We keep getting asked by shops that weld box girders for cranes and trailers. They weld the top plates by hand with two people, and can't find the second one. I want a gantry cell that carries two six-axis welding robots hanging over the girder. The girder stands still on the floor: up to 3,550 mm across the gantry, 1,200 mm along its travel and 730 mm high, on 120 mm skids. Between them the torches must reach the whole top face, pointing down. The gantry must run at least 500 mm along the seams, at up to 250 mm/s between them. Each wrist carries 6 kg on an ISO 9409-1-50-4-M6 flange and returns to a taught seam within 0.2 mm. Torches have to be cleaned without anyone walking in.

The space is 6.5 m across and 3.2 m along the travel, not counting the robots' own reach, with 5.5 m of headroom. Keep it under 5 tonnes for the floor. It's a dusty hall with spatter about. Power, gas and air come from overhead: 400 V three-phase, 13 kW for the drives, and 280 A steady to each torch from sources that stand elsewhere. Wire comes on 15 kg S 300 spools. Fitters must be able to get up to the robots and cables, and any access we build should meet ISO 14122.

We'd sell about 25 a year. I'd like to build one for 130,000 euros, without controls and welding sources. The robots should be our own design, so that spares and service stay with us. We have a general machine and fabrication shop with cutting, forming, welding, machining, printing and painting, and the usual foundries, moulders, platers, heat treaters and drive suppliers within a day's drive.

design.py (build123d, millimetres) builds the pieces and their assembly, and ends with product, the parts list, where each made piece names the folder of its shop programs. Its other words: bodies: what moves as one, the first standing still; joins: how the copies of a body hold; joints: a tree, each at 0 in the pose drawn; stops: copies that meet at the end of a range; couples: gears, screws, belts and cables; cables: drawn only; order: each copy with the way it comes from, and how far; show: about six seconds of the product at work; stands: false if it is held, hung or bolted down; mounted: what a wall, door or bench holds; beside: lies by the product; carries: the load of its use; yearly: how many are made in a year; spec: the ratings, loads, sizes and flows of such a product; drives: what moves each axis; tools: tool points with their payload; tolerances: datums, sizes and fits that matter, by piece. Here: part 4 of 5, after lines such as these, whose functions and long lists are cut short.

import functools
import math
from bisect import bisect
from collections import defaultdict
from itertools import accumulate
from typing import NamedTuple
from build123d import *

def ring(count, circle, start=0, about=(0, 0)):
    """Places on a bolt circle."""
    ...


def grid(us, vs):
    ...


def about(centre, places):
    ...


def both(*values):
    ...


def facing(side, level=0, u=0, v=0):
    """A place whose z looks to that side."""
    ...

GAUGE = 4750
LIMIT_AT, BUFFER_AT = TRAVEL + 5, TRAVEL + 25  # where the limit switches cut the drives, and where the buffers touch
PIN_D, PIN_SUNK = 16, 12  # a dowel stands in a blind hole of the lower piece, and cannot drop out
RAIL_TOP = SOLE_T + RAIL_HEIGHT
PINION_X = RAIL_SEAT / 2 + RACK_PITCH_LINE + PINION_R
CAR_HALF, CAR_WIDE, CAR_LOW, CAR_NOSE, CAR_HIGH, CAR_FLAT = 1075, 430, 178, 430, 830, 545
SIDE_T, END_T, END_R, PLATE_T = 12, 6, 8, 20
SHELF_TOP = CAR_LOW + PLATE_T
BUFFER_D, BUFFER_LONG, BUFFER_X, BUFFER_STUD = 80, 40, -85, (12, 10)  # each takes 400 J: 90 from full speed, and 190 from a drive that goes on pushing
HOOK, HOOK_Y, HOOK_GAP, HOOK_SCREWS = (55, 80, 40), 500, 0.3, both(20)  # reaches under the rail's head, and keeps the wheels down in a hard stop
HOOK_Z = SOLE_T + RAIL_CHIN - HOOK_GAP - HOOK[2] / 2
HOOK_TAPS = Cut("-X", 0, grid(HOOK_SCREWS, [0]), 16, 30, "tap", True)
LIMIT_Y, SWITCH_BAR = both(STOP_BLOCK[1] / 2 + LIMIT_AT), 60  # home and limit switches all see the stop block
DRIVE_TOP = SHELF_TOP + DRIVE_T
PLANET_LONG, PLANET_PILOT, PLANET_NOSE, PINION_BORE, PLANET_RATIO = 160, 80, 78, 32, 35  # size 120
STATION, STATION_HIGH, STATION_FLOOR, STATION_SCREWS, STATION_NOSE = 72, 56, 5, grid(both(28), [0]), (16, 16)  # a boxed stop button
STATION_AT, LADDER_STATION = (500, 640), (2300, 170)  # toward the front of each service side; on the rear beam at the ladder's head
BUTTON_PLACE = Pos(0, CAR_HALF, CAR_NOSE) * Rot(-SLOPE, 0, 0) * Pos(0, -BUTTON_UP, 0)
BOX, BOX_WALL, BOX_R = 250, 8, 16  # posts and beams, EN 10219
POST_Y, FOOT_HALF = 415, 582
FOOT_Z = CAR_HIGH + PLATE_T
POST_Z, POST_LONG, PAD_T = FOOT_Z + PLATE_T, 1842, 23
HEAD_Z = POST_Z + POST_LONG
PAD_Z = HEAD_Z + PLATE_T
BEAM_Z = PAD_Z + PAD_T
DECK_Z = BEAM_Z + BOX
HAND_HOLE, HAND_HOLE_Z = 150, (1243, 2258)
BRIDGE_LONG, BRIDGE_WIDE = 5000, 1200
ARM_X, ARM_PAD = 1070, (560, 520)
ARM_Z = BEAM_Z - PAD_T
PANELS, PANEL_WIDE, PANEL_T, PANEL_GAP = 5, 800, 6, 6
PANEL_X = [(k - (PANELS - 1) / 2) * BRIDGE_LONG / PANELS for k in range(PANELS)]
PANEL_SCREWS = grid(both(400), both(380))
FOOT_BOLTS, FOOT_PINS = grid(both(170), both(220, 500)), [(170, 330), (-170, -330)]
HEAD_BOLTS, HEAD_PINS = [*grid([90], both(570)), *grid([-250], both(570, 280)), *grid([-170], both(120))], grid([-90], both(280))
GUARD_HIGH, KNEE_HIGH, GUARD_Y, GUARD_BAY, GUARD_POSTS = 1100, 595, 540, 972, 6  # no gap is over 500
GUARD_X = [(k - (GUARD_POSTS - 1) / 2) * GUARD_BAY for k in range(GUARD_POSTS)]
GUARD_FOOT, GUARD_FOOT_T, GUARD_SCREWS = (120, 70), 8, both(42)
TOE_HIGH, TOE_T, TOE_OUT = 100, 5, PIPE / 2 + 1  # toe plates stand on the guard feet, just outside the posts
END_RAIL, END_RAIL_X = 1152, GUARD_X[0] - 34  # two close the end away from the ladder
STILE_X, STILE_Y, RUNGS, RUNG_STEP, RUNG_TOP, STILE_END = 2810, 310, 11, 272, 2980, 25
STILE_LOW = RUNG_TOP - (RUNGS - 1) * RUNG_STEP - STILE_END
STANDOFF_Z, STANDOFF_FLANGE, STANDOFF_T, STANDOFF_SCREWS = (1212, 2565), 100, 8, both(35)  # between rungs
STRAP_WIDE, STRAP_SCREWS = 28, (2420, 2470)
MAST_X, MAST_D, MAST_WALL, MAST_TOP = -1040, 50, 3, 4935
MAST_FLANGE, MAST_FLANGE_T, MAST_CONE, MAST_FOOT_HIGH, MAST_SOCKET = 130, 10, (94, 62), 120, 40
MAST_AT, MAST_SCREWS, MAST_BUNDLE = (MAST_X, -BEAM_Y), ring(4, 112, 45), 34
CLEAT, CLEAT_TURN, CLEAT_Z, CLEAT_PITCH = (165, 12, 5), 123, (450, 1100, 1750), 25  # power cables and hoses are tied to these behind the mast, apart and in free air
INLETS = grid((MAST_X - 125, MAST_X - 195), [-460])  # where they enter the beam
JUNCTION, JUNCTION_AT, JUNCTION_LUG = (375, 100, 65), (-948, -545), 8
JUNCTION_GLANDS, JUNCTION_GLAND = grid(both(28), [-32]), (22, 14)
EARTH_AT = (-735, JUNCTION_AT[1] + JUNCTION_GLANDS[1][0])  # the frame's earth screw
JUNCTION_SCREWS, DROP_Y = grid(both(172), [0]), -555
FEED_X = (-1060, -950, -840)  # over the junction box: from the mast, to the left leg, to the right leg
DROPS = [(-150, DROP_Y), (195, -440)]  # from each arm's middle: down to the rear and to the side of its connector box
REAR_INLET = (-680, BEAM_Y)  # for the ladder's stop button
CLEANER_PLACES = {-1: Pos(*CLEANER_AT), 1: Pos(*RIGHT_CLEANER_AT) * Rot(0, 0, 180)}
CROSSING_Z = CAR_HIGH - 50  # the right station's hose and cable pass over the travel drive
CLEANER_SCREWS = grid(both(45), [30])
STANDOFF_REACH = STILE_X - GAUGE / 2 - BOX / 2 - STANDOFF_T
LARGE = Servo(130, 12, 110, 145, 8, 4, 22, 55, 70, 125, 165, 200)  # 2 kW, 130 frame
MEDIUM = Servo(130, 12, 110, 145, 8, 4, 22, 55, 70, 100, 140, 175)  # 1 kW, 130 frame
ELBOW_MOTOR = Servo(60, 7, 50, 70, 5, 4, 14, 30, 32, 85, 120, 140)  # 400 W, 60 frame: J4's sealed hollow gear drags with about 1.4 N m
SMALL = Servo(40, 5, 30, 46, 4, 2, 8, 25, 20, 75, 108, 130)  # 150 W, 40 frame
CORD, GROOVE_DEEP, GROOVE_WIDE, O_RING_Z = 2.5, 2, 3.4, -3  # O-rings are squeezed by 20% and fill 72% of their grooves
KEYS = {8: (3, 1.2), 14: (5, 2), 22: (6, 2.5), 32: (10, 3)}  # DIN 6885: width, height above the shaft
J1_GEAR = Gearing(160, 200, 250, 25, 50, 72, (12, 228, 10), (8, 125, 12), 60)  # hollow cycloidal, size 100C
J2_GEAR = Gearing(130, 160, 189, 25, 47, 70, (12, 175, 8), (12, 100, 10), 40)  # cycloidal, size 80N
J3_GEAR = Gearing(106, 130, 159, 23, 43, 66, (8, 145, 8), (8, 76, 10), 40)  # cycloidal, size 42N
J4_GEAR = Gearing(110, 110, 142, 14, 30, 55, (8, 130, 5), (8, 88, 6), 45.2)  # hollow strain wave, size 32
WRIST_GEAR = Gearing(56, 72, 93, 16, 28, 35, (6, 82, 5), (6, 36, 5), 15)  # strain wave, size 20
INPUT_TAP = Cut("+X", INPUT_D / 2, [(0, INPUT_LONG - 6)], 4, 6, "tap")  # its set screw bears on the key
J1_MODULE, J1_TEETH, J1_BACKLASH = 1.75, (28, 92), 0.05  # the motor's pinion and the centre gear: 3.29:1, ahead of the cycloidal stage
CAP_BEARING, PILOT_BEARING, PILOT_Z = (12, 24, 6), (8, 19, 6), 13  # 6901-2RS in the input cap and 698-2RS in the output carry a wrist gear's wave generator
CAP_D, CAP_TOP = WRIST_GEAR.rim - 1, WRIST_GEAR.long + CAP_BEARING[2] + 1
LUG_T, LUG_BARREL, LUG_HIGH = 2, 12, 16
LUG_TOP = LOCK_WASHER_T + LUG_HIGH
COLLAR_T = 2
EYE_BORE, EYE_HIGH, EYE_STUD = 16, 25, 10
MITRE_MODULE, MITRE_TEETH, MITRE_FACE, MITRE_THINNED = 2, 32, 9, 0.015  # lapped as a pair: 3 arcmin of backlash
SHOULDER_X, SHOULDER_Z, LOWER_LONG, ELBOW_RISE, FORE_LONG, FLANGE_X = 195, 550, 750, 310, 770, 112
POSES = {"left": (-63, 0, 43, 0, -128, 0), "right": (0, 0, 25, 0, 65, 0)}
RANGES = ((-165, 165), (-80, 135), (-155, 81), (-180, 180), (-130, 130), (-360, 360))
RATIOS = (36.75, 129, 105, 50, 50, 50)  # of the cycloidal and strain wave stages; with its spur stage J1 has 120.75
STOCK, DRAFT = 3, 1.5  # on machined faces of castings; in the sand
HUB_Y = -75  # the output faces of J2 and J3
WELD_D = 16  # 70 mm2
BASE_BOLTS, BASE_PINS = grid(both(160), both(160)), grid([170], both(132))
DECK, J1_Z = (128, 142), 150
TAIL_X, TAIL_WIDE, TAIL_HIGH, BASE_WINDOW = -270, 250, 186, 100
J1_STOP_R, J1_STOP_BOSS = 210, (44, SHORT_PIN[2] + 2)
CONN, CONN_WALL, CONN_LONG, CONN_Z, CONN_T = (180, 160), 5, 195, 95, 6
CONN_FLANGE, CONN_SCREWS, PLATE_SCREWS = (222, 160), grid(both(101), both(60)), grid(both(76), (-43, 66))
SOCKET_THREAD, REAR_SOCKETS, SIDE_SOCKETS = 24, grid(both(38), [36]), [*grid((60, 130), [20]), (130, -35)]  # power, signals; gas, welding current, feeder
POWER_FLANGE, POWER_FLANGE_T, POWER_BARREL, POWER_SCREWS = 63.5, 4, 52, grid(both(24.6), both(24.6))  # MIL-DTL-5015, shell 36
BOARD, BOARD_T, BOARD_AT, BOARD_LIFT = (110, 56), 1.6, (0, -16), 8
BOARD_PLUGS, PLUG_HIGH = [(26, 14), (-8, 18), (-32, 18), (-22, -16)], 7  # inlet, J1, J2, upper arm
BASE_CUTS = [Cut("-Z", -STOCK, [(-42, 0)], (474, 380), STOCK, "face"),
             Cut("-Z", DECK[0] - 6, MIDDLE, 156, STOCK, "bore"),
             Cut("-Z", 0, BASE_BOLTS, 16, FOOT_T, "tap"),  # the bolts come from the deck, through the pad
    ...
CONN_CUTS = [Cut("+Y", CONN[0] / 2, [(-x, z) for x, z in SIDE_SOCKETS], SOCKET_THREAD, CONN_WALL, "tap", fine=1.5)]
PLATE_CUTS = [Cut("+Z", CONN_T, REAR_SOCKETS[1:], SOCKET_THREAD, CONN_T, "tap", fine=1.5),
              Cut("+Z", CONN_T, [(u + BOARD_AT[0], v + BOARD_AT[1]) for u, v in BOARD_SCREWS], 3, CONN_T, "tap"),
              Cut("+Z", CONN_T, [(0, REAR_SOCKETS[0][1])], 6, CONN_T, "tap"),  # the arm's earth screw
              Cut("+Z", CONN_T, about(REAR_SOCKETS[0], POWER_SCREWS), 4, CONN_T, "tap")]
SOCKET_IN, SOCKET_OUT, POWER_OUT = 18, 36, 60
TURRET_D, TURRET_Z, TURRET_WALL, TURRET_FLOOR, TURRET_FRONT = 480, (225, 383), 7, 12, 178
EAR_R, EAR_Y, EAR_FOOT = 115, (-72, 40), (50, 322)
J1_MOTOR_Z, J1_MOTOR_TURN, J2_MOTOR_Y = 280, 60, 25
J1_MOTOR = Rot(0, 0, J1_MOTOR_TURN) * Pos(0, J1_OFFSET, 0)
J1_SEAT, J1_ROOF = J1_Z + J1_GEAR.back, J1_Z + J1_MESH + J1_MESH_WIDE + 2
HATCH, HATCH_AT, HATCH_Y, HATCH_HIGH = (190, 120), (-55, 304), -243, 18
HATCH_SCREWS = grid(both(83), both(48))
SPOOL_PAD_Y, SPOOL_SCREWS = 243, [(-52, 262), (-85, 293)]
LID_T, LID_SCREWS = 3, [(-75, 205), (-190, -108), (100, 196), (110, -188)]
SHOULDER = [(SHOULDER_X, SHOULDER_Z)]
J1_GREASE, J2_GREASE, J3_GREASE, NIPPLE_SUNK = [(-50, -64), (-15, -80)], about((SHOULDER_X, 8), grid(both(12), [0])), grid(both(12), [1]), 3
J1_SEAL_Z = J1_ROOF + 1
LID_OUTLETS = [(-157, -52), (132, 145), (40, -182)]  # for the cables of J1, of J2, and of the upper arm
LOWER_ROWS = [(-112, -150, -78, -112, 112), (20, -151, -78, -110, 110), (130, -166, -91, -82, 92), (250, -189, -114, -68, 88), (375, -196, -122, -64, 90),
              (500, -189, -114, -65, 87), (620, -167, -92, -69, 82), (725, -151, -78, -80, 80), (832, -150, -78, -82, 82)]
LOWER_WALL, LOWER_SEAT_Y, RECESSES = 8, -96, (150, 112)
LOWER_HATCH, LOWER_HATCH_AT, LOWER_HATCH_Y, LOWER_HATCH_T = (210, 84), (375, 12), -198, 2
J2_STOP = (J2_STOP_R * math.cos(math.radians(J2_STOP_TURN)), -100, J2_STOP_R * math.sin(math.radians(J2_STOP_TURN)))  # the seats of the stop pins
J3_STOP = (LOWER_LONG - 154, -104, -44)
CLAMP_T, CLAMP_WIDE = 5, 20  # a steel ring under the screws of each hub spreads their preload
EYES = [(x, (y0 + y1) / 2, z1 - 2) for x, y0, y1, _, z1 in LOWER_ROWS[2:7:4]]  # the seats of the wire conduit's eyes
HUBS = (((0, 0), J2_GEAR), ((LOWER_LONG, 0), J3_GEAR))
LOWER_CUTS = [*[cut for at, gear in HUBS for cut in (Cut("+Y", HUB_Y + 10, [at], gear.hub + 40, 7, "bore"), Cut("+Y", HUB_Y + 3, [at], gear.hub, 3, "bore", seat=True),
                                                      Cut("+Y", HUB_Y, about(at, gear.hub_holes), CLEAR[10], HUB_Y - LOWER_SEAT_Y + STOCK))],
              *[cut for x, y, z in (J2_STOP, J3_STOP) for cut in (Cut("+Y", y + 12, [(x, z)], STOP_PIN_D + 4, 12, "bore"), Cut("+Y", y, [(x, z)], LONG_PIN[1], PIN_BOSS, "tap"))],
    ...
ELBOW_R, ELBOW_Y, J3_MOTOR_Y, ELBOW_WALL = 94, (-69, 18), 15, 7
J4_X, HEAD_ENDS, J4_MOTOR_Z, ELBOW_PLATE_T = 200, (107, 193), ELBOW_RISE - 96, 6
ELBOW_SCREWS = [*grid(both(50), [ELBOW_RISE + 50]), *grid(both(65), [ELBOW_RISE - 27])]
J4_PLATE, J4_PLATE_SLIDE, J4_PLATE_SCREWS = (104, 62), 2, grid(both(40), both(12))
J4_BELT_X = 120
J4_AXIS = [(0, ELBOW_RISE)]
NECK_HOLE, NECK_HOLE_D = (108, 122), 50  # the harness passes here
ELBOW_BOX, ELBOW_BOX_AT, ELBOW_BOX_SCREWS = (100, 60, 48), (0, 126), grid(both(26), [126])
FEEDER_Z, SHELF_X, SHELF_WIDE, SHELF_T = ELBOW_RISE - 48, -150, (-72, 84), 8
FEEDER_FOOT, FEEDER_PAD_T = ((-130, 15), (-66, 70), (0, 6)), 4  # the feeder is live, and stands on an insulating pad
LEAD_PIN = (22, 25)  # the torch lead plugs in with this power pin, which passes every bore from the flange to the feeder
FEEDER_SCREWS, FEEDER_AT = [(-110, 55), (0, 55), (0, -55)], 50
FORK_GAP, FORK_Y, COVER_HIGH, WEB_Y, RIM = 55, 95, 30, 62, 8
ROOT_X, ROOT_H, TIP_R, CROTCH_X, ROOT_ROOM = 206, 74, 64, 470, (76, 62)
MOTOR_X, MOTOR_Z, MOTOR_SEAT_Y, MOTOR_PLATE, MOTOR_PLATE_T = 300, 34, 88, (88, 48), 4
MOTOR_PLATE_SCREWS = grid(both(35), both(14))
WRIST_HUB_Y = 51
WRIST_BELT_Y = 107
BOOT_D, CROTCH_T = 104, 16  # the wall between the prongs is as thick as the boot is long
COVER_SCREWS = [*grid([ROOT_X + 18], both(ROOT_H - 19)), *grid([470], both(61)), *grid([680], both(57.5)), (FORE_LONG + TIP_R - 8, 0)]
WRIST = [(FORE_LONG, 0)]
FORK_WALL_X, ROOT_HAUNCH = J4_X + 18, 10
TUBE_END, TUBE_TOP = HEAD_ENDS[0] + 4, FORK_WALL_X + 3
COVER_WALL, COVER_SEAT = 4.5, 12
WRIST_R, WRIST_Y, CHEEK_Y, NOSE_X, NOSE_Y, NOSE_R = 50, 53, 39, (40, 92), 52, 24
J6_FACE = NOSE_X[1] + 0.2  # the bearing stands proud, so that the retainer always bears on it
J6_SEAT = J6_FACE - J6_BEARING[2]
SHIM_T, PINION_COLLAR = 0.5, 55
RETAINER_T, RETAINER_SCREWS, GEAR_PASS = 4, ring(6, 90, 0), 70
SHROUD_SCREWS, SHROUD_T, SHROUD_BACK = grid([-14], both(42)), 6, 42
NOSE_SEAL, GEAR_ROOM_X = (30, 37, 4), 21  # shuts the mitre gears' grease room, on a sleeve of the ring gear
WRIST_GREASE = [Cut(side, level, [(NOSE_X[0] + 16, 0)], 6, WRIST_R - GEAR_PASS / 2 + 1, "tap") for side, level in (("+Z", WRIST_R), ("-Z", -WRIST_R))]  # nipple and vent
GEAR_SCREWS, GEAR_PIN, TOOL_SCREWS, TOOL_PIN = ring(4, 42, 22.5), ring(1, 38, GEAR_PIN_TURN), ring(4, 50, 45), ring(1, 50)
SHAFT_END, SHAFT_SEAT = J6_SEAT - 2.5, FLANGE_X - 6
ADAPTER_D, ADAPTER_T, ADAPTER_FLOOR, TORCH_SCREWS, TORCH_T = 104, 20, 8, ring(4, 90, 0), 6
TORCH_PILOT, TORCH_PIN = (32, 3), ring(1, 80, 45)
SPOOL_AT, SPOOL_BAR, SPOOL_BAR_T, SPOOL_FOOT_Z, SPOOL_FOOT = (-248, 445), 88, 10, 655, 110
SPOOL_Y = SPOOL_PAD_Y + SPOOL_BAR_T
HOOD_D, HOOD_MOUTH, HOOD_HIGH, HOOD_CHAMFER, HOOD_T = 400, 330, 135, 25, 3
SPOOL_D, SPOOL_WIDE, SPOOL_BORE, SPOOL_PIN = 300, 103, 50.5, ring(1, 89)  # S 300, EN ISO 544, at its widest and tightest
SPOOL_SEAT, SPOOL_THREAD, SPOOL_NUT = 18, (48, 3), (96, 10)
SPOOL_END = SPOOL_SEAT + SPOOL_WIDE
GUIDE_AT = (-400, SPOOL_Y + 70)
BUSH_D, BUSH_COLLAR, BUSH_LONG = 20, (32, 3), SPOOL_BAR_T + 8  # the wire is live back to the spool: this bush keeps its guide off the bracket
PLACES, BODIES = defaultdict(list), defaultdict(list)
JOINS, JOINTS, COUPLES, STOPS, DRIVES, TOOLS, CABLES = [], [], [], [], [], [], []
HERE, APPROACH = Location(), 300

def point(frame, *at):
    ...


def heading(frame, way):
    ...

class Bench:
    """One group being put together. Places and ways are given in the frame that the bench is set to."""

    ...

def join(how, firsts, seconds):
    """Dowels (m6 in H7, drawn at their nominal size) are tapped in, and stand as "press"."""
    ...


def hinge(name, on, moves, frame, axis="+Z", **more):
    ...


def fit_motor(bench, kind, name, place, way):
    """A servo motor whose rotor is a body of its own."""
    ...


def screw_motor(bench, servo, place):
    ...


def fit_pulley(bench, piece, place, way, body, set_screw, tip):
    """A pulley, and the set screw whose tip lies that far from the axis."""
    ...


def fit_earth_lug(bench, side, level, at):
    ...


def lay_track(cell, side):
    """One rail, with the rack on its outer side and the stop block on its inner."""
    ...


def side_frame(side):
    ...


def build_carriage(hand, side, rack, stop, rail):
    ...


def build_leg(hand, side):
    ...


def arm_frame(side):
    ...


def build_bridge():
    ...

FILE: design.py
def build_guard_rail():
    """Both long sides and the end away from the ladder, welded as one U."""
    guard = Bench("guard rail", Pos(0, 0, DECK_Z), "gantry")
    toe_z = GUARD_FOOT_T + TOE_HIGH / 2
    for way, y in zip(("-Y", "+Y"), both(GUARD_Y)):
        posts, feet = [], []
        for k, x in enumerate(GUARD_X):
            if posts:
                knee = guard.fit("Knee rail", Pos(x - GUARD_BAY / 2, y, KNEE_HIGH), "+X")
                join("weld", knee, posts[-1])
            end = k in (0, GUARD_POSTS - 1)
            posts.append(guard.fit("End post" if end else "Guard post", Pos(x, y, GUARD_FOOT_T) * Rot(0, 0, 180 * (k == 0)), "+X"))
            feet.append(guard.fit("Guard foot", Pos(x, y, 0), "-Z"))
            join("weld", posts[-1], [feet[-1], *([knee] if k else [])])
        join("weld", guard.fit("Top rail", Pos(0, y, GUARD_HIGH)), posts)
        join("weld", guard.fit("Toe plate", facing(way, y + math.copysign(TOE_OUT, y), 0, toe_z), way), feet)
        if y < 0:
            end_rails = guard.fit_all("End rail", [Pos(END_RAIL_X, 0, z) for z in (KNEE_HIGH, GUARD_HIGH)], "-X")
            for rail, z in zip(end_rails, (KNEE_HIGH, GUARD_HIGH)):
                for out, tip in (("-Y", -END_RAIL / 2), ("+Y", END_RAIL / 2)):
                    join("press", guard.fit("Tube plug", facing(out, tip, END_RAIL_X, z), out), rail)
            end_toe = guard.fit("End toe plate", facing("-X", GUARD_X[0] - TOE_OUT, 0, toe_z), "-X")
        join("weld", posts[0], end_rails)
        join("weld", feet[0], end_toe)
    return guard


def build_ladder():
    ladder = Bench("ladder", Pos(STILE_X, 0, 0), "gantry")
    stiles = [ladder.fit("Stile", Pos(0, -STILE_Y, STILE_LOW))]
    rungs = ladder.fit_all("Rung", [Pos(0, 0, RUNG_TOP - k * RUNG_STEP) * Rot(0, 0, 90) for k in range(RUNGS)], "+Y")
    stiles.append(ladder.fit("Stile", Pos(0, STILE_Y, STILE_LOW), "+Y"))
    join("weld", stiles, rungs)
    for stile, y, turn in zip(stiles, both(STILE_Y), (0, 180)):
        join("weld", stile, ladder.fit("Ladder strap", Pos(0, y, DECK_Z + STANDOFF_T * (y > 0)) * Rot(turn, 0, 0)))
        join("press", ladder.fit("Tube plug", facing("-Z", STILE_LOW, 0, y), "-Z"), stile)
        for z in STANDOFF_Z:
            standoff = ladder.fit("Ladder standoff", Pos(-STANDOFF_REACH, y, z), "-X")
            join("weld", standoff, [stile, ladder.fit("Standoff flange", facing("+X", -STANDOFF_REACH - STANDOFF_T, math.copysign(POST_Y, y), z) * Rot(0, 0, turn), "-X")])
    return ladder


def link_frames(side, pose):
    """The frames of base, turret, lower arm, elbow, forearm, wrist and flange."""
    base = arm_frame(side)
    turret = base * Rot(0, 0, pose[0])
    shoulder = turret * Pos(SHOULDER_X, 0, SHOULDER_Z) * Rot(0, pose[1], 0)
    elbow = shoulder * Pos(0, 0, LOWER_LONG) * Rot(0, pose[2], 0)
    forearm = elbow * Pos(0, 0, ELBOW_RISE) * Rot(pose[3], 0, 0)
    wrist = forearm * Pos(FORE_LONG, 0, 0) * Rot(0, pose[4], 0)
    return base, turret, shoulder * Rot(0, -90, 0), elbow, forearm, wrist, wrist * Rot(pose[5], 0, 0)


def fit_reducer(bench, piece, place, way, output_frame, output_body, more=()):
    """The case on the bench's link, the output on the link that it turns."""
    frame, case = bench.frame, bench.copy(f"{piece} case", place)
    output = bench.on(HERE).copy(f"{piece} output", output_frame, output_body)
    bench.on(frame).put([case, output, *[bench.copy(name, place, body) for name, body in more]], way)
    return output


def fit_cycloidal(bench, hand, axis, gear, place, way, output_frame, output_body, more=()):
    """The reducer of J1, J2 or J3, with the O-rings that keep its grease in."""
    unit = Bench(f"{hand} J{axis} gear", bench.frame, bench.body)
    output = fit_reducer(unit, f"J{axis} reducer", place, way, output_frame, output_body, more)
    unit.lay(f"J{axis} O-ring", place * Pos(0, 0, gear.groove), "opened")
    if axis > 1:
        unit.on(output_frame, output_body).fit("Face O-ring", Pos(0, 0, GROOVE_DEEP - CORD / 2), "-Z")
    bench.mount(unit, way)
    return output


def fit_grease_ways(bench, side, level, at):
    for piece, place in zip(("Grease nipple", "Vent plug"), at):
        bench.screws(piece, side, level, [place])


def fit_main_motor(bench, hand, axis, servo, place, way, output, sign, centre=None):
    """The motor of J1, J2 or J3 with the reducer's input gear keyed to its shaft. centre: the body of the gear that a motor beside the axis drives."""
    rotor = f"{hand} J{axis} rotor"
    group = Bench(f"{hand} J{axis} motor", bench.frame * place, bench.body)
    motor = fit_motor(group, "Large" if servo is LARGE else "Medium", rotor, HERE, "+Z")
    group.lay("Motor O-ring", Pos(0, 0, O_RING_Z), "opened")
    gear = group.fit(f"J{axis} reducer input", Pos(0, 0, -servo.reach - 1), "-Z", rotor)
    group.fit("Set screw M4x5", facing("+X", servo.shaft / 2 + KEYS[servo.shaft][1] + 5, 0, INPUT_TAP.at[0][1] - servo.reach - 1), "+X", rotor)
    bench.mount(group, way)
    screw_motor(bench, servo, place)
    sun = BODIES[centre][0] if centre else gear
    COUPLES.append({"follows": centre or rotor, "drive": f"{hand} J{axis}", "ratio": sign * RATIOS[axis - 1], "between": [sun, output], "unit": True})
    if centre:
        COUPLES.append({"follows": rotor, "drive": centre, "ratio": -J1_TEETH[1] / J1_TEETH[0], "between": [gear, sun]})
    return motor


def fit_belt_motor(bench, kind, servo, rotor, plate, pulley_at):
    """A motor under the plate at that place, with its pulley so far above."""
    frame, place = bench.frame, plate * Rot(180, 0, 0) * Rot(0, 0, 90)
    motor = fit_motor(bench.on(frame * place), kind, rotor, HERE, "+Z")
    screw_motor(bench, servo, HERE)
    pulley = fit_pulley(bench, f"{kind} motor pulley", Pos(0, 0, -pulley_at) * Rot(180, 0, 0), "-Z", rotor, 5, servo.shaft / 2 + KEYS[servo.shaft][1])
    bench.on(frame)
    return motor, pulley


def fit_wrist_input(unit, shaft, output_body):
    """The wave generator of J5 or J6 between its two bearings, and the cap."""
    unit.put([unit.copy("Pilot bearing outer ring", seat := Pos(0, 0, PILOT_Z), output_body), unit.copy("Pilot bearing inner ring", seat, shaft)], "+Z")
    generator = unit.fit("Wrist wave generator", body=shaft)
    cap = Bench(f"{shaft} cap", unit.frame, unit.body)
    cap.fit("Input cap")
    cap.put([cap.copy("Cap bearing outer ring", seat := Pos(0, 0, WRIST_GEAR.long)), cap.copy("Cap bearing inner ring", seat, shaft)], "-Z")
    unit.mount(cap, "+Z")
    return generator

def build_arm(hand, side):
    frames = base, turret, lower, elbow, forearm, wrist, flange = link_frames(side, POSES[hand])
    links = ["gantry", *[f"{hand} {link}" for link in ("turret", "lower arm", "elbow", "forearm", "wrist", "flange")]]
    for k, (axis, frame) in enumerate(zip(("+Z", "+Y", "+Y", "+X", "+Y", "+X"), (turret * Pos(0, 0, J1_Z), lower, elbow, forearm * Pos(J4_X, 0, 0), wrist, flange * Pos(J6_SEAT, 0, 0)))):
        hinge(f"{hand} J{k + 1}", links[k], links[k + 1], frame, axis, range=[end - POSES[hand][k] for end in RANGES[k]])
    motors = {}

    # Turret, with J1 and J2
    head = Bench(links[1], turret, links[1])
    join("press", head.fit("Turret"), head.fit("Shaft seal", Pos(0, 0, J1_SEAL_Z), "-Z"))
    centre = f"{hand} J1 centre gear"
    output = fit_cycloidal(head, hand, 1, J1_GEAR, Pos(0, 0, J1_Z), "-Z", base * Pos(0, 0, J1_Z), links[0], [("J1 centre gear", centre)])
    hinge(centre, links[1], centre, turret * Pos(0, 0, J1_Z + J1_GEAR.back))
    head.screws("Screw M10x40", "-Z", J1_Z + J1_GEAR.seat, J1_GEAR.rim_holes)
    motors[1] = fit_main_motor(head, hand, 1, MEDIUM, J1_MOTOR * Pos(0, 0, J1_MOTOR_Z) * Rot(0, 0, 180), "+Z", output, -1, centre)
    fit_grease_ways(head, "+Z", J1_ROOF + 12, J1_GREASE)
    fit_grease_ways(head, "+Z", SHOULDER_Z + EAR_R - NIPPLE_SUNK, J2_GREASE)
    head.screws("Short stop pin", "-Z", TURRET_Z[0], [(J1_STOP_R, 0)])
    head.fit("Turret lid", Pos(0, 0, TURRET_Z[1]))
    head.screws("Button screw M6x12", "+Z", TURRET_Z[1] + LID_T, LID_SCREWS)
    for grommet, outlet in zip(("Lid grommet", "Lid grommet", "Lid grip"), LID_OUTLETS):
        head.lay(grommet, Pos(*outlet, TURRET_Z[1] + LID_T), "opened")
    output = fit_cycloidal(head, hand, 2, J2_GEAR, facing("+Y", HUB_Y, *SHOULDER[0]), "-Y", lower * facing("+Y", HUB_Y), links[2])
    head.screws("Screw M8x35", "-Y", HUB_Y + J2_GEAR.seat, about(SHOULDER[0], J2_GEAR.rim_holes))
    motors[2] = fit_main_motor(head, hand, 2, LARGE, facing("+Y", J2_MOTOR_Y, *SHOULDER[0]) * Rot(0, 0, 90), "+Y", output, -1)
    head.fit("Cable hatch", facing("-Y", HATCH_Y, *HATCH_AT), "-Y")
    head.screws("Screw M5x16", "-Y", HATCH_Y - 8, about(HATCH_AT, HATCH_SCREWS))

    # Base and connector box
    arm = Bench(f"{hand} arm", base, links[0])
    join("press", arm.fit("Arm base"), arm.fit_all("Dowel 12x28", [facing("-Z", PIN_SUNK, *place) for place in BASE_PINS], "-Z"))
    arm.screws("Short stop pin", "+Z", TAIL_HIGH, [(-J1_STOP_R, 0)])
    arm.mount(head, "+Z")
    arm.screws("Screw M12x50", "-Z", DECK[0] - STOCK, J1_GEAR.hub_holes)
    box = Bench(f"{hand} connector box", base * Pos(TAIL_X - CONN_T, 0, CONN_Z), links[0])
    shell = box.fit("Connector box")
    join("weld", shell, [box.fit("Box flange", facing("+X"), "+X"), box.fit("Box frame", facing("+X", -CONN_LONG - CONN_T), "-X")])
    for socket, place in zip(("Gas coupling", "Welding socket", "Feeder socket"), CONN_CUTS[0].at):
        box.screws(socket, "+Y", CONN[0] / 2, [place])
    arm.mount(box, "-X")
    arm.screws("Screw M6x16", "-X", TAIL_X - CONN_T, BASE_CUTS[-1].at)
    panel = Bench(f"{hand} connector plate", box.frame * facing("+X", -CONN_LONG - 2 * CONN_T), links[0])
    panel.fit("Connector plate")
    for socket, place in zip(("Power socket", "Signal socket"), REAR_SOCKETS):
        panel.screws(socket, "-Z", 0, [place])
    panel.screws("Screw M4x10", "-Z", -POWER_FLANGE_T, PLATE_CUTS[3].at)
    fit_earth_lug(panel, "+Z", CONN_T, PLATE_CUTS[2].at[0])
    panel.screws("Board pillar", "+Z", CONN_T, PLATE_CUTS[1].at)
    panel.fit("Backup board", Pos(*BOARD_AT, CONN_T + BOARD_LIFT))
    panel.screws("Screw M3x6", "+Z", CONN_T + BOARD_LIFT + BOARD_T, PLATE_CUTS[1].at)
    arm.mount(panel, "-X")
    arm.on(panel.frame).screws("Screw M5x12", "-Z", 0, PLATE_SCREWS)

    # Lower arm
    link = Bench(links[2], lower, links[2])
    link.fit("Lower arm")
    link.fit_all("Long stop pin", [facing("+Y", y, x, z) for x, y, z in (J2_STOP, J3_STOP)], "+Y")
    link.fit_all("Conduit eye", [Pos(*seat) for seat in EYES])
    arm.on(lower, links[2]).mount(link, "-Y")
    arm.fit("J2 clamp ring", facing("-Y", LOWER_SEAT_Y), "-Y")
    arm.screws("Screw M10x45", "-Y", LOWER_SEAT_Y - CLAMP_T, J2_GEAR.hub_holes)
    arm.fit("Arm hatch", facing("-Y", LOWER_HATCH_Y, *LOWER_HATCH_AT), "-Y")
    arm.screws("Button screw M4x8", "-Y", LOWER_HATCH_Y - LOWER_HATCH_T, LOWER_CUTS[-1].at)

    # Elbow, with J3 and J4
    upper = Bench(links[3], elbow, links[3])
    upper.fit("Elbow housing")
    output = fit_cycloidal(upper, hand, 3, J3_GEAR, facing("+Y", HUB_Y), "-Y", lower * facing("+Y", HUB_Y, LOWER_LONG, 0), links[2])
    upper.screws("Screw M8x35", "-Y", HUB_Y + J3_GEAR.seat, J3_GEAR.rim_holes)
    motors[3] = fit_main_motor(upper, hand, 3, MEDIUM, facing("+Y", J3_MOTOR_Y) * Rot(0, 0, -90), "+Y", output, 1)
    fit_grease_ways(upper, "-Z", NIPPLE_SUNK - ELBOW_R, J3_GREASE)
    for way, y in zip(("-Y", "+Y"), ELBOW_Y):
        upper.lay("Neck grip", facing(way, y, *NECK_HOLE), "opened")
    upper.fit("Elbow box", Pos(ELBOW_BOX_AT[0], ELBOW_Y[1], ELBOW_BOX_AT[1]), "+Y")
    upper.screws("Screw M5x12", "+Y", ELBOW_Y[1] + 5, ELBOW_BOX_SCREWS)
    shaft, rotor, place = f"{hand} J4 input", f"{hand} J4 rotor", facing("-X", J4_X, *J4_AXIS[0])
    unit = Bench(f"{hand} J4 gear", elbow, links[3])
    output = fit_reducer(unit, "J4 reducer", place, "+X", forearm * facing("-X", J4_X), links[4], [("J4 wave generator", shaft)])
    generator = unit.steps[0]["put"][-1]
    driven = fit_pulley(unit, "J4 pulley", facing("-X", J4_BELT_X + 13, *J4_AXIS[0]), "-X", shaft, 5, 22.5)
    upper.mount(unit, "+X")
    upper.screws("Screw M5x25", "+X", J4_X - J4_GEAR.seat, about(J4_AXIS[0], J4_GEAR.rim_holes))
    plate_x = HEAD_ENDS[0] - ELBOW_PLATE_T
    mount = Bench(f"{hand} J4 motor", elbow, links[3])
    mount.fit("J4 motor plate", plate_place := facing("+X", plate_x, 0, J4_MOTOR_Z))
    motors[4], pulley = fit_belt_motor(mount, "Elbow", ELBOW_MOTOR, rotor, plate_place, J4_BELT_X - 13 - plate_x)
    upper.mount(mount, "-X")
    upper.screws("Screw M6x16", "-X", plate_x, about((0, J4_MOTOR_Z), J4_PLATE_SCREWS))
    belt = upper.lay("J4 belt", facing("+X", J4_BELT_X, *J4_AXIS[0]))
    back = Bench(f"{hand} elbow plate", elbow, links[3])
    join("weld", back.fit("Elbow plate", plate_place := facing("+X", plate_x, *J4_AXIS[0])), back.fit("Feeder shelf", Pos(0, 0, FEEDER_Z - FEEDER_PAD_T - SHELF_T), "-X"))
    back.lay("Plate grommet", plate_place * Pos(0, 0, ELBOW_PLATE_T), "opened")
    upper.mount(back, "-X")
    upper.screws("Screw M6x16", "-X", plate_x, ELBOW_SCREWS)
    hinge(shaft, links[3], shaft, elbow * place)
    COUPLES.append({"follows": shaft, "drive": f"{hand} J4", "ratio": RATIOS[3], "between": [generator, output], "unit": True})
    COUPLES.append({"follows": rotor, "drive": shaft, "between": [pulley, driven], "belt": belt})
    arm.mount(upper, "+Y")
    arm.fit("J3 clamp ring", facing("-Y", LOWER_SEAT_Y, *HUBS[1][0]), "-Y")
    arm.screws("Screw M10x45", "-Y", LOWER_SEAT_Y - CLAMP_T, about(HUBS[1][0], J3_GEAR.hub_holes))

    # Forearm and wrist
    fork = arm.on(forearm, links[4]).fit("Forearm", way="+X")
    arm.screws("Screw M6x30", "+X", FORK_WALL_X, J4_GEAR.hub_holes)
    join("press", arm.fit("Cable tube", facing("+X"), "+X", travel=FORE_LONG), fork)
    join("press", arm.fit("Lead boot", facing("+X", CROTCH_X - CROTCH_T), "+X"), fork)
    nose = Bench(links[5], wrist, links[5])
    nose.fit("Wrist body")
    for piece, cut in zip(("Grease nipple", "Vent plug"), WRIST_GREASE):
        nose.screws(piece, cut.side, cut.level, cut.at)
    arm.mount(nose, "+X")
    for axis, prong in ((5, forearm * Rot(180, 0, 0)), (6, forearm)):
        shaft, rotor, place = f"{hand} J{axis} input", f"{hand} J{axis} rotor", facing("+Y", WRIST_HUB_Y, *WRIST[0])
        unit = Bench(f"{hand} J{axis} gear", prong, links[4])
        if axis == 5:
            output = fit_reducer(unit, "Wrist reducer", place, "+Y", wrist * facing("-Y", -WRIST_HUB_Y), links[5])
        else:
            geared, mesh = f"{hand} J6 pinion", wrist * facing("+Y") * Rot(0, 0, 180 / MITRE_TEETH)
            output = fit_reducer(unit, "Wrist reducer", place, "+Y", mesh * Pos(0, 0, WRIST_HUB_Y), geared)
            hub = Bench(geared, mesh, geared)
            pinion = hub.fit("Mitre pinion")
            join("press", hub.put([hub.copy("J5 bearing inner ring", seat := Pos(0, 0, CHEEK_Y - SHIM_T)), hub.copy("J5 bearing outer ring", seat, links[5])], "+Z")[0], pinion)
            hub.fit("Gear shim", Pos(0, 0, WRIST_HUB_Y - SHIM_T))
            unit.mount(hub, "-Y")
            unit.on(mesh, geared).screws("Screw M5x22", "-Z", CHEEK_Y - 2, WRIST_GEAR.hub_holes)
            hinge(geared, links[5], geared, mesh * Pos(0, 0, CHEEK_Y))
        generator = fit_wrist_input(unit.on(prong * place, links[4]), shaft, links[5] if axis == 5 else geared)
        driven = fit_pulley(unit.on(prong, links[4]), "Wrist pulley", facing("+Y", WRIST_BELT_Y - 13, *WRIST[0]), "+Y", shaft, 10, 5.5)
        arm.on(prong, links[4]).mount(unit, "+Y")
        arm.screws("Screw M5x35", "+Y", WRIST_HUB_Y + CAP_TOP, about(WRIST[0], WRIST_GEAR.rim_holes))
        if axis == 5:
            arm.on(wrist, links[5]).screws("Screw M5x22", "+Y", -CHEEK_Y, WRIST_GEAR.hub_holes)
            shroud = Bench(f"{hand} gear shroud", wrist, links[5])
            join("press", shroud.fit("Gear shroud"), shroud.fit("Nose seal", facing("+X", GEAR_ROOM_X - NOSE_SEAL[2]), "+X"))
            arm.mount(shroud, "+Z", 130)
            arm.screws("Screw M4x12", "-X", NOSE_X[0] - SHROUD_T, SHROUD_SCREWS)
            spindle = Bench(links[6], flange * facing("+X"), links[6])
            tool_flange = spindle.fit("Tool flange")
            spindle.put([spindle.copy("J6 bearing inner ring", Pos(0, 0, J6_SEAT)), spindle.copy("J6 bearing outer ring", Pos(0, 0, J6_SEAT), links[5])], "-Z")
            join("press", spindle.fit("Dowel 6x16", Pos(*GEAR_PIN[0], SHAFT_END - 8), "-Z"), tool_flange)
            ring_gear = spindle.fit("Mitre ring gear", way="-Z")
            spindle.screws("Screw M4x40", "+Z", SHAFT_SEAT, GEAR_SCREWS)
            arm.mount(spindle, "+X")
            arm.fit("Bearing retainer", facing("+X", J6_FACE), "+X")
            arm.screws("Screw M4x12", "+X", J6_FACE + RETAINER_T, RETAINER_SCREWS)
        plate_place = facing("+Y", MOTOR_SEAT_Y, MOTOR_X, MOTOR_Z)
        mount = Bench(f"{hand} J{axis} motor", prong, links[4])
        mount.fit("Motor plate", plate_place)
        motors[axis], pulley = fit_belt_motor(mount, "Small", SMALL, rotor, plate_place, 6)
        arm.on(prong, links[4]).mount(mount, "+Y")
        arm.screws("Screw M4x12", "+Y", MOTOR_SEAT_Y + MOTOR_PLATE_T, about((MOTOR_X, MOTOR_Z), MOTOR_PLATE_SCREWS))
        belt = arm.lay("Wrist belt", facing("-Y", WRIST_BELT_Y, *WRIST[0]))
        arm.fit("Belt cover", facing("+Y", FORK_Y), "+Y")
        arm.screws("Screw M4x20", "+Y", FORK_Y + COVER_SEAT, COVER_SCREWS)
        hinge(shaft, links[4], shaft, prong * place)
        # The gear unit of J6 stands on the forearm, so its motor turns with J5 too; the couple gives the share of J6 alone
        COUPLES.append({"follows": shaft, "drive": f"{hand} J5" if axis == 5 else geared, "ratio": RATIOS[axis - 1] * (1 if axis == 5 else -1), "between": [generator, output], "unit": True})
        COUPLES.append({"follows": rotor, "drive": shaft, "between": [pulley, driven], "belt": belt})
    COUPLES.insert(0, {"follows": geared, "drive": f"{hand} J6", "ratio": -1, "between": [pinion, ring_gear]})

    # Torch, feeder and spool
    join("press", arm.on(spindle.frame, links[6]).fit("Dowel 6x16", Pos(*TOOL_PIN[0], FLANGE_X - 6)), tool_flange)
    adapter = arm.fit("Torch adapter", Pos(0, 0, FLANGE_X))
    arm.screws("Screw M6x16", "+Z", FLANGE_X + ADAPTER_FLOOR, TOOL_SCREWS)
    join("press", arm.fit("Dowel 6x16", Pos(*TORCH_PIN[0], FLANGE_X + ADAPTER_T + TORCH_T - 16)), adapter)
    arm.fit("Torch", Pos(0, 0, FLANGE_X + ADAPTER_T))
    arm.screws_aside("Screw M5x16", "+Z", FLANGE_X + ADAPTER_T + TORCH_T, TORCH_SCREWS, "X")
    TOOLS.append({"on": tool_flange, "at": point(flange, FLANGE_X, 0, 0), "payload_kg": 6})
    arm.on(elbow, links[3]).fit("Feeder pad", Pos(0, 0, FEEDER_Z - FEEDER_PAD_T))
    arm.fit("Wire feeder", Pos(0, 0, FEEDER_Z))
    arm.screws("Shoulder washer", "+Z", FEEDER_Z + FEEDER_FOOT[2][1], FEEDER_SCREWS)
    arm.screws("Screw M6x20", "+Z", FEEDER_Z + FEEDER_FOOT[2][1] + COLLAR_T, FEEDER_SCREWS)
    holder, spool = Bench(f"{hand} spool holder", turret, links[1]), f"{hand} spool"
    join("press", holder.fit("Spool bracket"), holder.fit("Guide bush", inlet := facing("-Z", SPOOL_FOOT_Z - SPOOL_BAR_T, *GUIDE_AT), "-Z"))
    holder.fit("Wire guide", inlet * Pos(0, 0, BUSH_COLLAR[1]), "-Z")
    axle = facing("+Y", SPOOL_Y, *SPOOL_AT)
    holder.fit("Spool hood", axle * Rot(0, 0, -HOOD_TURN), "+Y")
    brake = holder.put([holder.copy("Hub axle", seat := axle * Pos(0, 0, HOOD_T)), holder.copy("Hub drum", seat, spool)], "+Y")
    holder.screws("Screw M16x35", "-Y", SPOOL_PAD_Y, [SPOOL_AT])
    arm.on(turret, links[1]).mount(holder, "+Y")
    arm.screws("Screw M10x25", "+Y", SPOOL_Y, SPOOL_SCREWS)
    arm.on(turret * seat, spool).fit("Wire spool", Pos(0, 0, SPOOL_SEAT))
    arm.fit("Hub nut", Pos(0, 0, SPOOL_END))
    hinge(spool, links[1], spool, arm.frame * Pos(0, 0, SPOOL_SEAT + SPOOL_WIDE / 2), holds_by=brake)
    for axis, (rated, peak, speed) in enumerate(RATINGS, 1):
        DRIVES.append({"joint": f"{hand} J{axis}", "by": motors[axis], "rated": rated, "peak": peak, "speed": speed, "brake": True} | ({"with": f"{hand} J5"} if axis == 6 else {}))
    wire_arm(frames, links, POSES[hand])
    return arm


RATINGS = ((460, 1300, 160), (780, 1950, 160), (400, 1030, 160), (32, 135, 300), (25, 73, 300), (25, 73, 500))  # N m rated and peak, after the gearing's losses; degrees a second
HOOD_TURN = 128
SIDES = {"left": -1, "right": 1}
EARTH_WIRE = "#9bb81e plastic"


def corners(body, frame, *places):
    return [(body, point(frame, *place)) for place in places]


def cable(d, way, finish="black rubber", radius=50):
    """A cable along corners (body, place), each rounded as widely as its neighbours leave room for."""
    legs = [b - a for (_, a), (_, b) in zip(way, way[1:])]
    halves = [0, *[math.tan(math.radians(a.get_angle(b)) / 2) for a, b in zip(legs, legs[1:])], 0]
    through = [[*way[0], legs[0].normalized()]]
    for k, (body, at) in enumerate(way[1:-1], 1):
        room = min((legs[j].length - 1) / (halves[j] + halves[j + 1]) for j in (k - 1, k))
        for leg, sign in ((legs[k - 1].normalized(), -1), (legs[k].normalized(), 1)):
            through.append([body, at + leg * sign * halves[k] * min(radius, room), leg])
    CABLES.append({"d": d, "finish": finish, "through": [*through, [*way[-1], legs[-1].normalized()]]})


def alongside(way, shift):
    """The corners of one cable of a bundle, which starts so far from the bundle's middle."""
    legs = [(b - a).normalized() for (_, a), (_, b) in zip(way, way[1:])]
    out = []
    for (body, at), before, after in zip(way, [legs[0], *legs], [*legs, legs[-1]]):
        mitre_normal = (before + after).normalized()
        out.append((body, at + shift - before * (shift.dot(mitre_normal) / before.dot(mitre_normal))))
        shift -= mitre_normal * 2 * shift.dot(mitre_normal)
    return out


def wire_arm(frames, links, pose):
    """The arm's own cables, from the sockets and the board in the connector box."""
    base, turret, lower, elbow, forearm, wrist, flange = (functools.partial(corners, link, frame) for link, frame in zip(links, frames))
    panel, (plug_y, plug_z), side_y = TAIL_X - CONN_LONG - 3 * CONN_T, (REAR_SOCKETS[1][0], CONN_Z + REAR_SOCKETS[1][1]), CONN[0] / 2 - SOCKET_IN
    board_x, board_z = panel + CONN_T + BOARD_LIFT + BOARD_T + PLUG_HIGH, CONN_Z + BOARD_AT[1]
    gas, weld, feeder = ((TAIL_X - CONN_T - x, CONN_Z + z) for x, z in SIDE_SOCKETS)
    from_power = base((panel + SOCKET_IN, -plug_y, plug_z), (panel + 55, -plug_y, plug_z))
    from_board = [base((board_x, u, board_z + v), (board_x + 25, u, board_z + v)) for u, v in BOARD_PLUGS]
    from_side = lambda socket, y: base((socket[0], side_y, socket[1]), (socket[0], y, socket[1]))
    up_j1 = lambda u, v: base((TAIL_X - 15, v, 78 - u), (u, v, 78 - u))
    cable(6, [*base((panel + SOCKET_IN, plug_y, plug_z), (board_x + 25, plug_y, plug_z)), *from_board[0][::-1]])
    cable(4, base((panel + SOCKET_IN, -plug_y, plug_z), (panel + 42, -plug_y, plug_z), (panel + 42, LUG_BARREL, plug_z), (panel + CONN_T + LUG_TOP, LUG_BARREL, plug_z)), EARTH_WIRE)

    # J1 and J2
    _, (x2, y2), outlet = LID_OUTLETS
    at_motor = functools.partial(corners, links[1], frames[1] * J1_MOTOR)
    plug = lambda servo: (servo.stator + servo.brake) / 2
    for d, start, (u, v), dy, end in ((9, from_power, (-14, 9), 0, (-81, J1_MOTOR_Z + plug(MEDIUM))), (6, from_board[1], (-8, 18), 11, (-48, J1_MOTOR_Z + MEDIUM.long - 17))):
        cable(d, [*start, *up_j1(u, v), *turret((u, v, 335)), *at_motor((-70, dy - 78, 335), (-114, dy, 335), (-114, dy, end[1]), (end[0], dy, end[1]))])
    for d, start, (u, v), z, dy, end in ((9, from_power, (0, 10), 312, -5, (J2_MOTOR_Y + plug(LARGE), SHOULDER_Z - 81)), (6, from_board[2], (10, 13), 324, 6, (J2_MOTOR_Y + LARGE.long - 17, SHOULDER_Z - 50))):
        cable(d, [*start, *up_j1(u, v), *turret((u, v, z), (u + 30, 85, z), (x2, y2 + dy, z), (x2, y2 + dy, 396), (SHOULDER_X, end[0], end[1] - 22), (SHOULDER_X, *end))])

    # Welding current, gas, the feeder's lead, power and signals for the upper arm pass J2 and J3 on their axes
    spine = [(row[0], (row[1] + row[2]) / 2, (row[3] + row[4]) / 2) for row in LOWER_ROWS[3:6:2]]
    bundle = [*turret((0, -8, 200), (0, -8, 322), (*outlet, 322), (*outlet, 445), (SHOULDER_X - 20, -186, SHOULDER_Z - 20)), *lower((45, -126, 0), *spine, (LOWER_LONG - 42, -126, 0)),
              *elbow((4, -190, 4), (NECK_HOLE[0], -190, NECK_HOLE[1]), (NECK_HOLE[0], 0, NECK_HOLE[1]))]
    box_x, box_y, box_top = ELBOW_BOX[0] / 2, ELBOW_Y[1] + ELBOW_BOX[1], ELBOW_BOX_AT[1] + ELBOW_BOX[2] / 2
    terminal_y = 72
    for d, start, (u, v), finish, ends in ((WELD_D, from_side(weld, -15), (-8, -13), "black rubber", ((-52, 125, FEEDER_Z + 50), (-52, terminal_y, FEEDER_Z + 50))),
                                           (8, from_side(gas, 20), (11, -2), "blue rubber", ((-76, 145, FEEDER_Z + 38), (-76, terminal_y, FEEDER_Z + 38))),
                                           (7, from_side(feeder, 35), (3.5, 0.5), "black rubber", ((-30, 108, FEEDER_Z + 28), (-30, terminal_y, FEEDER_Z + 28))),
                                           (14, from_power, (8, -14), "black rubber", ((box_x, 66, ELBOW_BOX_AT[1] - 8),)),
                                           (10, from_board[3], (-5, 1.5), "black rubber", ((box_x, 46, ELBOW_BOX_AT[1] + 8),))):
        way = alongside(bundle, heading(frames[1], (u, v + 8, 0)))
        x, _, z = (frames[3].inverse() * Pos(way[-1][1])).position
        cable(d, [*start, *up_j1(u, v), *way[1:-1], *elbow((x, ends[0][1], z), *ends)], finish)

    # From the elbow's box to J3, J4, and through J4's cable tube to the wrist's motors
    for d, x, y, z in ((9, 0, J3_MOTOR_Y + plug(MEDIUM), 81), (6, 13, J3_MOTOR_Y + MEDIUM.long - 17, 48)):
        cable(d, elbow((x, box_y, ELBOW_BOX_AT[1]), (x, y, ELBOW_BOX_AT[1]), (x, y, z)))
    for d, behind, y in ((6, plug(ELBOW_MOTOR), 29.5), (5, ELBOW_MOTOR.long - 11, 28)):
        x = HEAD_ENDS[0] - ELBOW_PLATE_T - behind
        cable(d, elbow((x, 56, box_top), (x, 56, J4_MOTOR_Z), (x, y, J4_MOTOR_Z)), radius=25)
    for k, (d, u, v, side) in enumerate(((5, 6.8, -9.8, -1), (6, 11.7, -3.8, -1), (6, 11.7, 3.8, 1), (5, 6.8, 9.8, 1))):
        y = side * (MOTOR_SEAT_Y - (plug(SMALL) if d == 6 else SMALL.long - 11))
        cable(d, [*elbow((42 - 8 * k, 68, box_top), (42 - 8 * k, 68, box_top + 35), (96 - 8 * k, 100, FEEDER_Z - 16), (94 - 7 * k - 14 * (k < 2), 100, ELBOW_RISE + v), (72, u, ELBOW_RISE + v)),
                  *forearm((TUBE_TOP + 10, u, v), (MOTOR_X - 33, y, side * MOTOR_Z), (MOTOR_X - SMALL.frame / 2 + 1, y, side * MOTOR_Z))], radius=20)

    # The torch lead bows out of the fork as the wrist bends; the wire's conduit slides in two eyes, and hangs in a bight for J2 and J3
    slant = math.radians(pose[4] / 3)
    bow = (frames[4].inverse() * frames[5] * Pos(-34, 0, 0)).position - Vector(math.cos(slant), 0, -math.sin(slant)) * 105
    cable(18, [*elbow((FEEDER_AT - LEAD_PIN[1], 0, ELBOW_RISE)), *forearm((CROTCH_X + 50, 0, 0), tuple(bow)), *wrist((-34, 0, 0)), *flange((FLANGE_X + ADAPTER_T - TORCH_PILOT[1], 0, 0))], radius=56)
    first, last = (Vector(seat) + (0, 0, EYE_HIGH) for seat in EYES)
    along_arm = lower(*[tuple(place) for place in (first + (-260, 0, 110), first, last, last + (150, 0, 40))])
    cable(6, [*turret((*GUIDE_AT, SPOOL_FOOT_Z), (*GUIDE_AT, SPOOL_FOOT_Z + 380)), *along_arm, *elbow((-350, 20, ELBOW_RISE), (-140, 20, ELBOW_RISE))], "white plastic", 110)

def wire_gantry():
    """Signal cables come down in the mast, power cables and hoses behind it, and run uncut along the front beam to their plugs; the junction box serves switches, buttons, cleaners and earth."""
    frame, top = functools.partial(corners, "gantry", HERE), MAST_TOP + 60
    lanes, cores, ties = iter(range(BEAM_Z + 55, DECK_Z, 6)), iter(ring(7, MAST_BUNDLE - 11, 0, MAST_AT)), iter(range(10))

    def in_mast():
        return [(*next(cores), top)]

    def behind_mast(d, inlet, shift):
        k = next(ties)
        x, y, _ = point(Pos(*MAST_AT) * Rot(0, 0, CLEAT_TURN), CLEAT[0] - CLEAT_PITCH * (k // 2 + 0.5), (-1) ** k * (CLEAT[1] + d) / 2, 0)
        return [(x, y, top), (x, y, DECK_Z + 330), (*about(INLETS[inlet], [shift])[0], DECK_Z + 110)]

    def run(d, start, end, finish="black rubber"):
        """Along the beam, from the plumb line of the start's last corner to that of the end's first."""
        high = next(lanes)
        cable(d, frame(*start, (*start[-1][:2], high), (*end[0][:2], high), *end), finish)

    panel = TAIL_X - CONN_LONG - 3 * CONN_T
    for side in SIDES.values():
        arm, (rear_hole, side_hole) = arm_frame(side), about((side * ARM_X, 0), DROPS)

        def to_rear(socket, out, shift):
            (u, v), (x, y) = REAR_SOCKETS[socket], about(rear_hole, [shift])[0]
            return [(x, y, ARM_Z - CONN_Z - v), *[tuple(point(arm, panel - out - more, u, CONN_Z + v)) for more in (55, 0)]]

        def to_side(socket, shift):
            (u, v), (x, y) = SIDE_SOCKETS[socket], about(side_hole, [shift])[0]
            plug = point(arm, TAIL_X - CONN_T - u, CONN[0] / 2 + SOCKET_OUT, CONN_Z + v)
            return [(x, y, BEAM_Z - 30), (x, plug.Y, plug.Z), tuple(plug)]

        def down_post(shift, *end):
            return [(side * GAUGE / 2 + shift[0], shift[1] - POST_Y, end[0][2]), *end]

        run(WELD_D, behind_mast(WELD_D, 0, (9 * side, -7)), to_side(1, (4, -8)))
        run(16, behind_mast(16, 1, (9 * side, -7)), to_rear(0, POWER_OUT, (-4, -8)))
        run(8, behind_mast(8, 0, (10 * side, 9)), to_side(0, (8, 9)), "blue rubber")
        run(10, in_mast(), to_rear(1, SOCKET_OUT, (8, 8)))
        run(7, in_mast(), to_side(2, (-11, 6)))
        motor_x, motor_z = side * (GAUGE / 2 + PINION_X), DRIVE_TOP + PLANET_LONG
        run(12, behind_mast(12, 1, (7 * side, 10)), down_post((-10, 0), (motor_x, -150, z := motor_z + (LARGE.stator + LARGE.brake) / 2), (motor_x, -81, z)))
        run(8, in_mast(), down_post((0, 12), (motor_x, -150, z := motor_z + LARGE.long - 17), (motor_x, -50, z)))
        switch_x, button, wall = side * (GAUGE / 2 + BUFFER_X), Pos(side * GAUGE / 2, 0, 0) * BUTTON_PLACE, side * GAUGE / 2 - CAR_WIDE / 2 + STATION_NOSE[1]
        ends = [[(switch_x, y, 450 + 8 * k), (switch_x, y, SHELF_TOP + 26)] for k, y in enumerate((0, *LIMIT_Y))]
        ends += [[(side * GAUGE / 2, 400, 640), point(button, 0, 0, -110), point(button, 0, 0, -42)], [(wall + reach, -STATION_AT[0], STATION_AT[1]) for reach in (80, 0)]]
        from_box = lambda shift: [(*about((FEED_X[1 + (side > 0)], DROP_Y), [shift])[0], BEAM_Z)]
        for shift, end in zip(((1, 0), (8, 4), (8, -4), (15, 0), (11, -11)), ends):
            run(5, from_box(shift), down_post(shift, *end))
        # Each cleaner's air and signals leave the nearest post by its hand hole; on the right they first cross under the carriage's top to the rear post
        air = behind_mast(8, 0, (0, 11 if side < 0 else 2))
        for d, finish, shift, start, inlet, rise in ((8, "blue rubber", (0, -13), air, -40, 0), (5, "black rubber", (11, 11), from_box((11, 11)), -20, 14)):
            (x, y, z), high = point(CLEANER_PLACES[side], inlet, -40, 385), HAND_HOLE_Z[0] + rise
            way = [(x, -POST_Y, high)] if side < 0 else [(GAUGE / 2 + shift[0], POST_Y + shift[1], level) for level in (CROSSING_Z, high)]
            run(d, start, down_post(shift, *way, (x, y, high), (x, y, z)), finish)
    run(10, in_mast(), [(FEED_X[0] - 6, DROP_Y, BEAM_Z)])
    run(4, [(*MAST_AT, top)], [(FEED_X[0] + 8, DROP_Y, BEAM_Z)], EARTH_WIRE)
    gland_x, ((front, z), (rear, _)) = JUNCTION_AT[0] + JUNCTION[0] / 2 - 30 + JUNCTION_GLAND[1], about((JUNCTION_AT[1], BEAM_Z), JUNCTION_GLANDS)
    cable(4, frame((gland_x, rear, z), (EARTH_AT[0] + LUG_BARREL, rear, z), (EARTH_AT[0] + LUG_BARREL, rear, BEAM_Z - LUG_TOP)), EARTH_WIRE)
    (x, y), (station_x, high) = REAR_INLET, about((0, BEAM_Z), [LADDER_STATION])[0]
    cable(5, frame((gland_x, front, z), (x, front, z), (x, y, z), (x, y, high), (station_x, y, high), (station_x, BRIDGE_WIDE / 2 - STATION_NOSE[1], high)))


def build_cell():
    cell = Bench("cell", HERE, "track")
    JOINTS.append({"name": "travel", "type": "slide", "on": "track", "moves": "gantry", "at": [GAUGE / 2, 0, RAIL_TOP], "axis": [0, 1, 0], "range": both(BUFFER_AT)})  # the controller keeps within TRAVEL
    tracks = {hand: lay_track(cell, side) for hand, side in SIDES.items()}
    for hand, side in SIDES.items():
        carriage, motor = build_carriage(hand, side, *tracks[hand][1:])
        cell.on(side_frame(side), "gantry").mount(carriage, "+Z")
        for way, y in (("+Y", HOOK_Y), ("-Y", -HOOK_Y)):
            cell.fit("Rail hook", Pos(BUFFER_X + PLATE_T / 2, y, HOOK_Z), way, travel=800)
            cell.screws("Screw M16x45", "-X", BUFFER_X - PLATE_T / 2, about((y, HOOK_Z), HOOK_TAPS.at))
        cell.mount(build_leg(hand, side), "+Z")
        cell.screws_aside("Screw M20x40", "+Z", POST_Z, FOOT_BOLTS, "X")
        join("press", cell.screws_aside("Dowel 16x35", "+Z", FOOT_Z - PIN_SUNK, FOOT_PINS, "X"), f"Carriage top-{(side + 3) // 2}")
    DRIVES.append({"joint": "travel", "by": motor, "rated": 6600, "peak": 13000, "speed": 250, "brake": True})
    cell.on(HERE).mount(build_bridge(), "+Z")
    for side in SIDES.values():
        cell.on(side_frame(side)).screws_aside("Screw M20x40", "-Z", HEAD_Z, HEAD_BOLTS, "X")
        join("press", cell.screws("Dowel 16x35", "+Z", PAD_Z - PIN_SUNK, HEAD_PINS), f"Head plate-{(side + 3) // 2}")
        for z, plate in ((POST_Z, f"Foot plate-{(side + 3) // 2}"), (BEAM_Z + BOX_WALL, "Front beam-1")):
            join("press", cell.on(HERE).lay("Cable bush", Pos(side * GAUGE / 2, -POST_Y, z), "opened"), plate)
    join("press", cell.lay("Cable bush", Pos(GAUGE / 2, POST_Y, POST_Z), "opened"), "Foot plate-2")
    for hand, side in SIDES.items():
        cell.on(arm_frame(side)).mount(build_arm(hand, side), "+Z", 500)
        cell.screws("Screw M16x45", "-Z", -PAD_T, BASE_BOLTS)
    cell.on(HERE).fit("Junction box", Pos(*JUNCTION_AT, BEAM_Z), "-Y")
    cell.on(Pos(*JUNCTION_AT, BEAM_Z)).screws_aside("Screw M8x16", "-Z", -JUNCTION_LUG, JUNCTION_SCREWS, "X")
    fit_earth_lug(cell.on(HERE), "-Z", BEAM_Z, EARTH_AT)
    cell.fit_all("Deck panel", [Pos(x, 0, DECK_Z) for x in PANEL_X])
    cell.screws("Button screw M6x16", "+Z", DECK_Z + PANEL_T, [(x + u, v) for x in PANEL_X for u, v in PANEL_SCREWS])
    mast = Bench("mast", Pos(*MAST_AT, DECK_Z), "gantry")
    join("weld", mast.fit("Mast foot"), pole := mast.fit("Mast", Pos(0, 0, MAST_FOOT_HIGH - MAST_SOCKET)))
    along = Rot(0, 0, CLEAT_TURN)
    join("weld", pole, mast.fit_all("Mast cleat", [along * Pos(0, 0, z) for z in CLEAT_Z], heading(along, "+X")))
    join("press", mast.fit("Mast gland", Pos(0, 0, MAST_TOP - DECK_Z)), pole)
    cell.mount(mast, "+Z")
    cell.on(mast.frame).screws_aside("Screw M8x20", "+Z", MAST_FLANGE_T, MAST_SCREWS, "X")
    cell.on(HERE).mount(build_ladder(), "+X")
    cell.screws("Screw M8x16", "+X", GAUGE / 2 + BOX / 2 + STANDOFF_T, grid(both(POST_Y), [z + dz for z in STANDOFF_Z for dz in STANDOFF_SCREWS]))
    cell.screws("Screw M8x16", "+Z", DECK_Z + STANDOFF_T, grid(STRAP_SCREWS, both(POST_Y)))
    cell.mount(build_guard_rail(), "+Z")
    for y in both(GUARD_Y):
        cell.screws("Screw M8x16", "+Z", DECK_Z + GUARD_FOOT_T, [(x + u, y) for x in GUARD_X for u in GUARD_SCREWS])
    for place in CLEANER_PLACES.values():
        cell.on(place).fit("Torch cleaner", way="+X")
        cell.screws_aside("Screw M8x20", "+Z", 12, CLEANER_SCREWS, "Y")
    work = cell.on(HERE, "track").fit("Workpiece", way="-Y")
    return cell.steps, [*[sole for track in tracks.values() for sole in track[0]]], work


ORDER, ANCHORED, WORKPIECE = build_cell()
wire_gantry()

# ---------------------------------------------------------------- Pieces
STEEL, IRON, CAST_ALUMINIUM = "mild steel S235", "ductile iron", "aluminium A356"
FRAME_GREY, TEAL, RAIL_BLACK, ARM_GREY, ARM_WHITE = "#6c7176 paint", "#1f6f7e paint", "#26282b paint", "#3d3c43 paint", "#ecebe8 paint"
PLANETARY = "planetary gearbox size 120, 35:1, 5 arcmin, long output nose"
LARGE_SERVO = "AC servo motor 130 frame, 400 V 2 kW 9.55 N m, 4000 rpm at most, with 24 V brake 12 N m and absolute encoder"
MEDIUM_SERVO = "AC servo motor 130 frame, 400 V 1 kW 4.8 N m, 4000 rpm at most, with 24 V brake 8 N m and absolute encoder"
SMALL_SERVO = "AC servo motor 40 frame, 200 V 150 W 0.48 N m, 6000 rpm at most, with 24 V brake 0.5 N m and absolute encoder"
ELBOW_SERVO = "AC servo motor 60 frame, 200 V 400 W 1.27 N m, 6000 rpm at most, with 24 V brake 1.3 N m and absolute encoder"
J1_REDUCER, J2_REDUCER, J3_REDUCER = "hollow cycloidal reducer 100C, 121:1", "cycloidal reducer 80N, 129:1", "cycloidal reducer 42N, 105:1"
J4_REDUCER, WRIST_REDUCER = "hollow strain wave gear SHG-32-50 with crossed roller bearing", "strain wave gear CSG-20-50 with crossed roller bearing"
SPOOL_HUB = "spool hub for S 300 with adjustable friction brake and drive pin"


def made(name, material, finish):
    return {"folder": name.lower().replace(" ", "_"), "material": material, "finish": finish}


def bought(name, finish, grams, **more):
    return {"bought": name, "finish": finish, "grams": grams, **more}


PIECES = {
    "Sole plate": made("Sole plate", STEEL, RAIL_BLACK),
    "Stop block": made("Stop block", STEEL, "blackened steel"),
    "Carriage side": made("Carriage side", STEEL, FRAME_GREY),
    "Cleaner side": made("Cleaner side", STEEL, FRAME_GREY),
    "Service side": made("Service side", STEEL, FRAME_GREY),
    "Service cover": made("Service cover", STEEL, FRAME_GREY),
    "Buffer strut": made("Buffer strut", STEEL, FRAME_GREY),
    "Rail hook": made("Rail hook", "steel C45", "blackened steel"),
    "Carriage top": made("Carriage top", STEEL, FRAME_GREY),
    "Front end": made("Front end", STEEL, FRAME_GREY),
    "Rear end": made("Rear end", STEEL, FRAME_GREY),
    "Partition": made("Partition", STEEL, FRAME_GREY),
    "Guide seat": made("Guide seat", STEEL, FRAME_GREY),
    "Drive shelf": made("Drive shelf", STEEL, FRAME_GREY),
    "Drive plate": made("Drive plate", STEEL, "blackened steel"),
    "Wheel": made("Wheel", "alloy steel 42CrMo4", "blackened steel"),
    "Wheel spacer": made("Wheel spacer", "steel C45", "blackened steel"),
    "Axle": made("Axle", "steel C45", "blackened steel"),
    "Axle sleeve": made("Axle sleeve", "steel C45", "blackened steel"),
    "Foot plate": made("Foot plate", STEEL, FRAME_GREY),
    "Post": made("Post", STEEL, FRAME_GREY),
    "Cross member": made("Cross member", STEEL, TEAL),
    "Head plate": made("Head plate", STEEL, FRAME_GREY),
    "Foot gusset": made("Foot gusset", STEEL, FRAME_GREY),
    "Head gusset": made("Head gusset", STEEL, FRAME_GREY),
    "Tray": made("Tray", STEEL, FRAME_GREY),
    "Front beam": made("Front beam", STEEL, FRAME_GREY),
    "Rear beam": made("Rear beam", STEEL, FRAME_GREY),
    "Bridge rib": made("Bridge rib", STEEL, FRAME_GREY),
    "Deck bearer": made("Deck bearer", STEEL, FRAME_GREY),
    "Bridge pad": made("Bridge pad", STEEL, FRAME_GREY),
    "Arm pad": made("Arm pad", STEEL, FRAME_GREY),
    "Lifting pad": made("Lifting pad", STEEL, RAIL_BLACK),
    "Deck panel": made("Deck panel", STEEL, "#8d949b paint"),
    "Guard foot": made("Guard foot", STEEL, RAIL_BLACK),
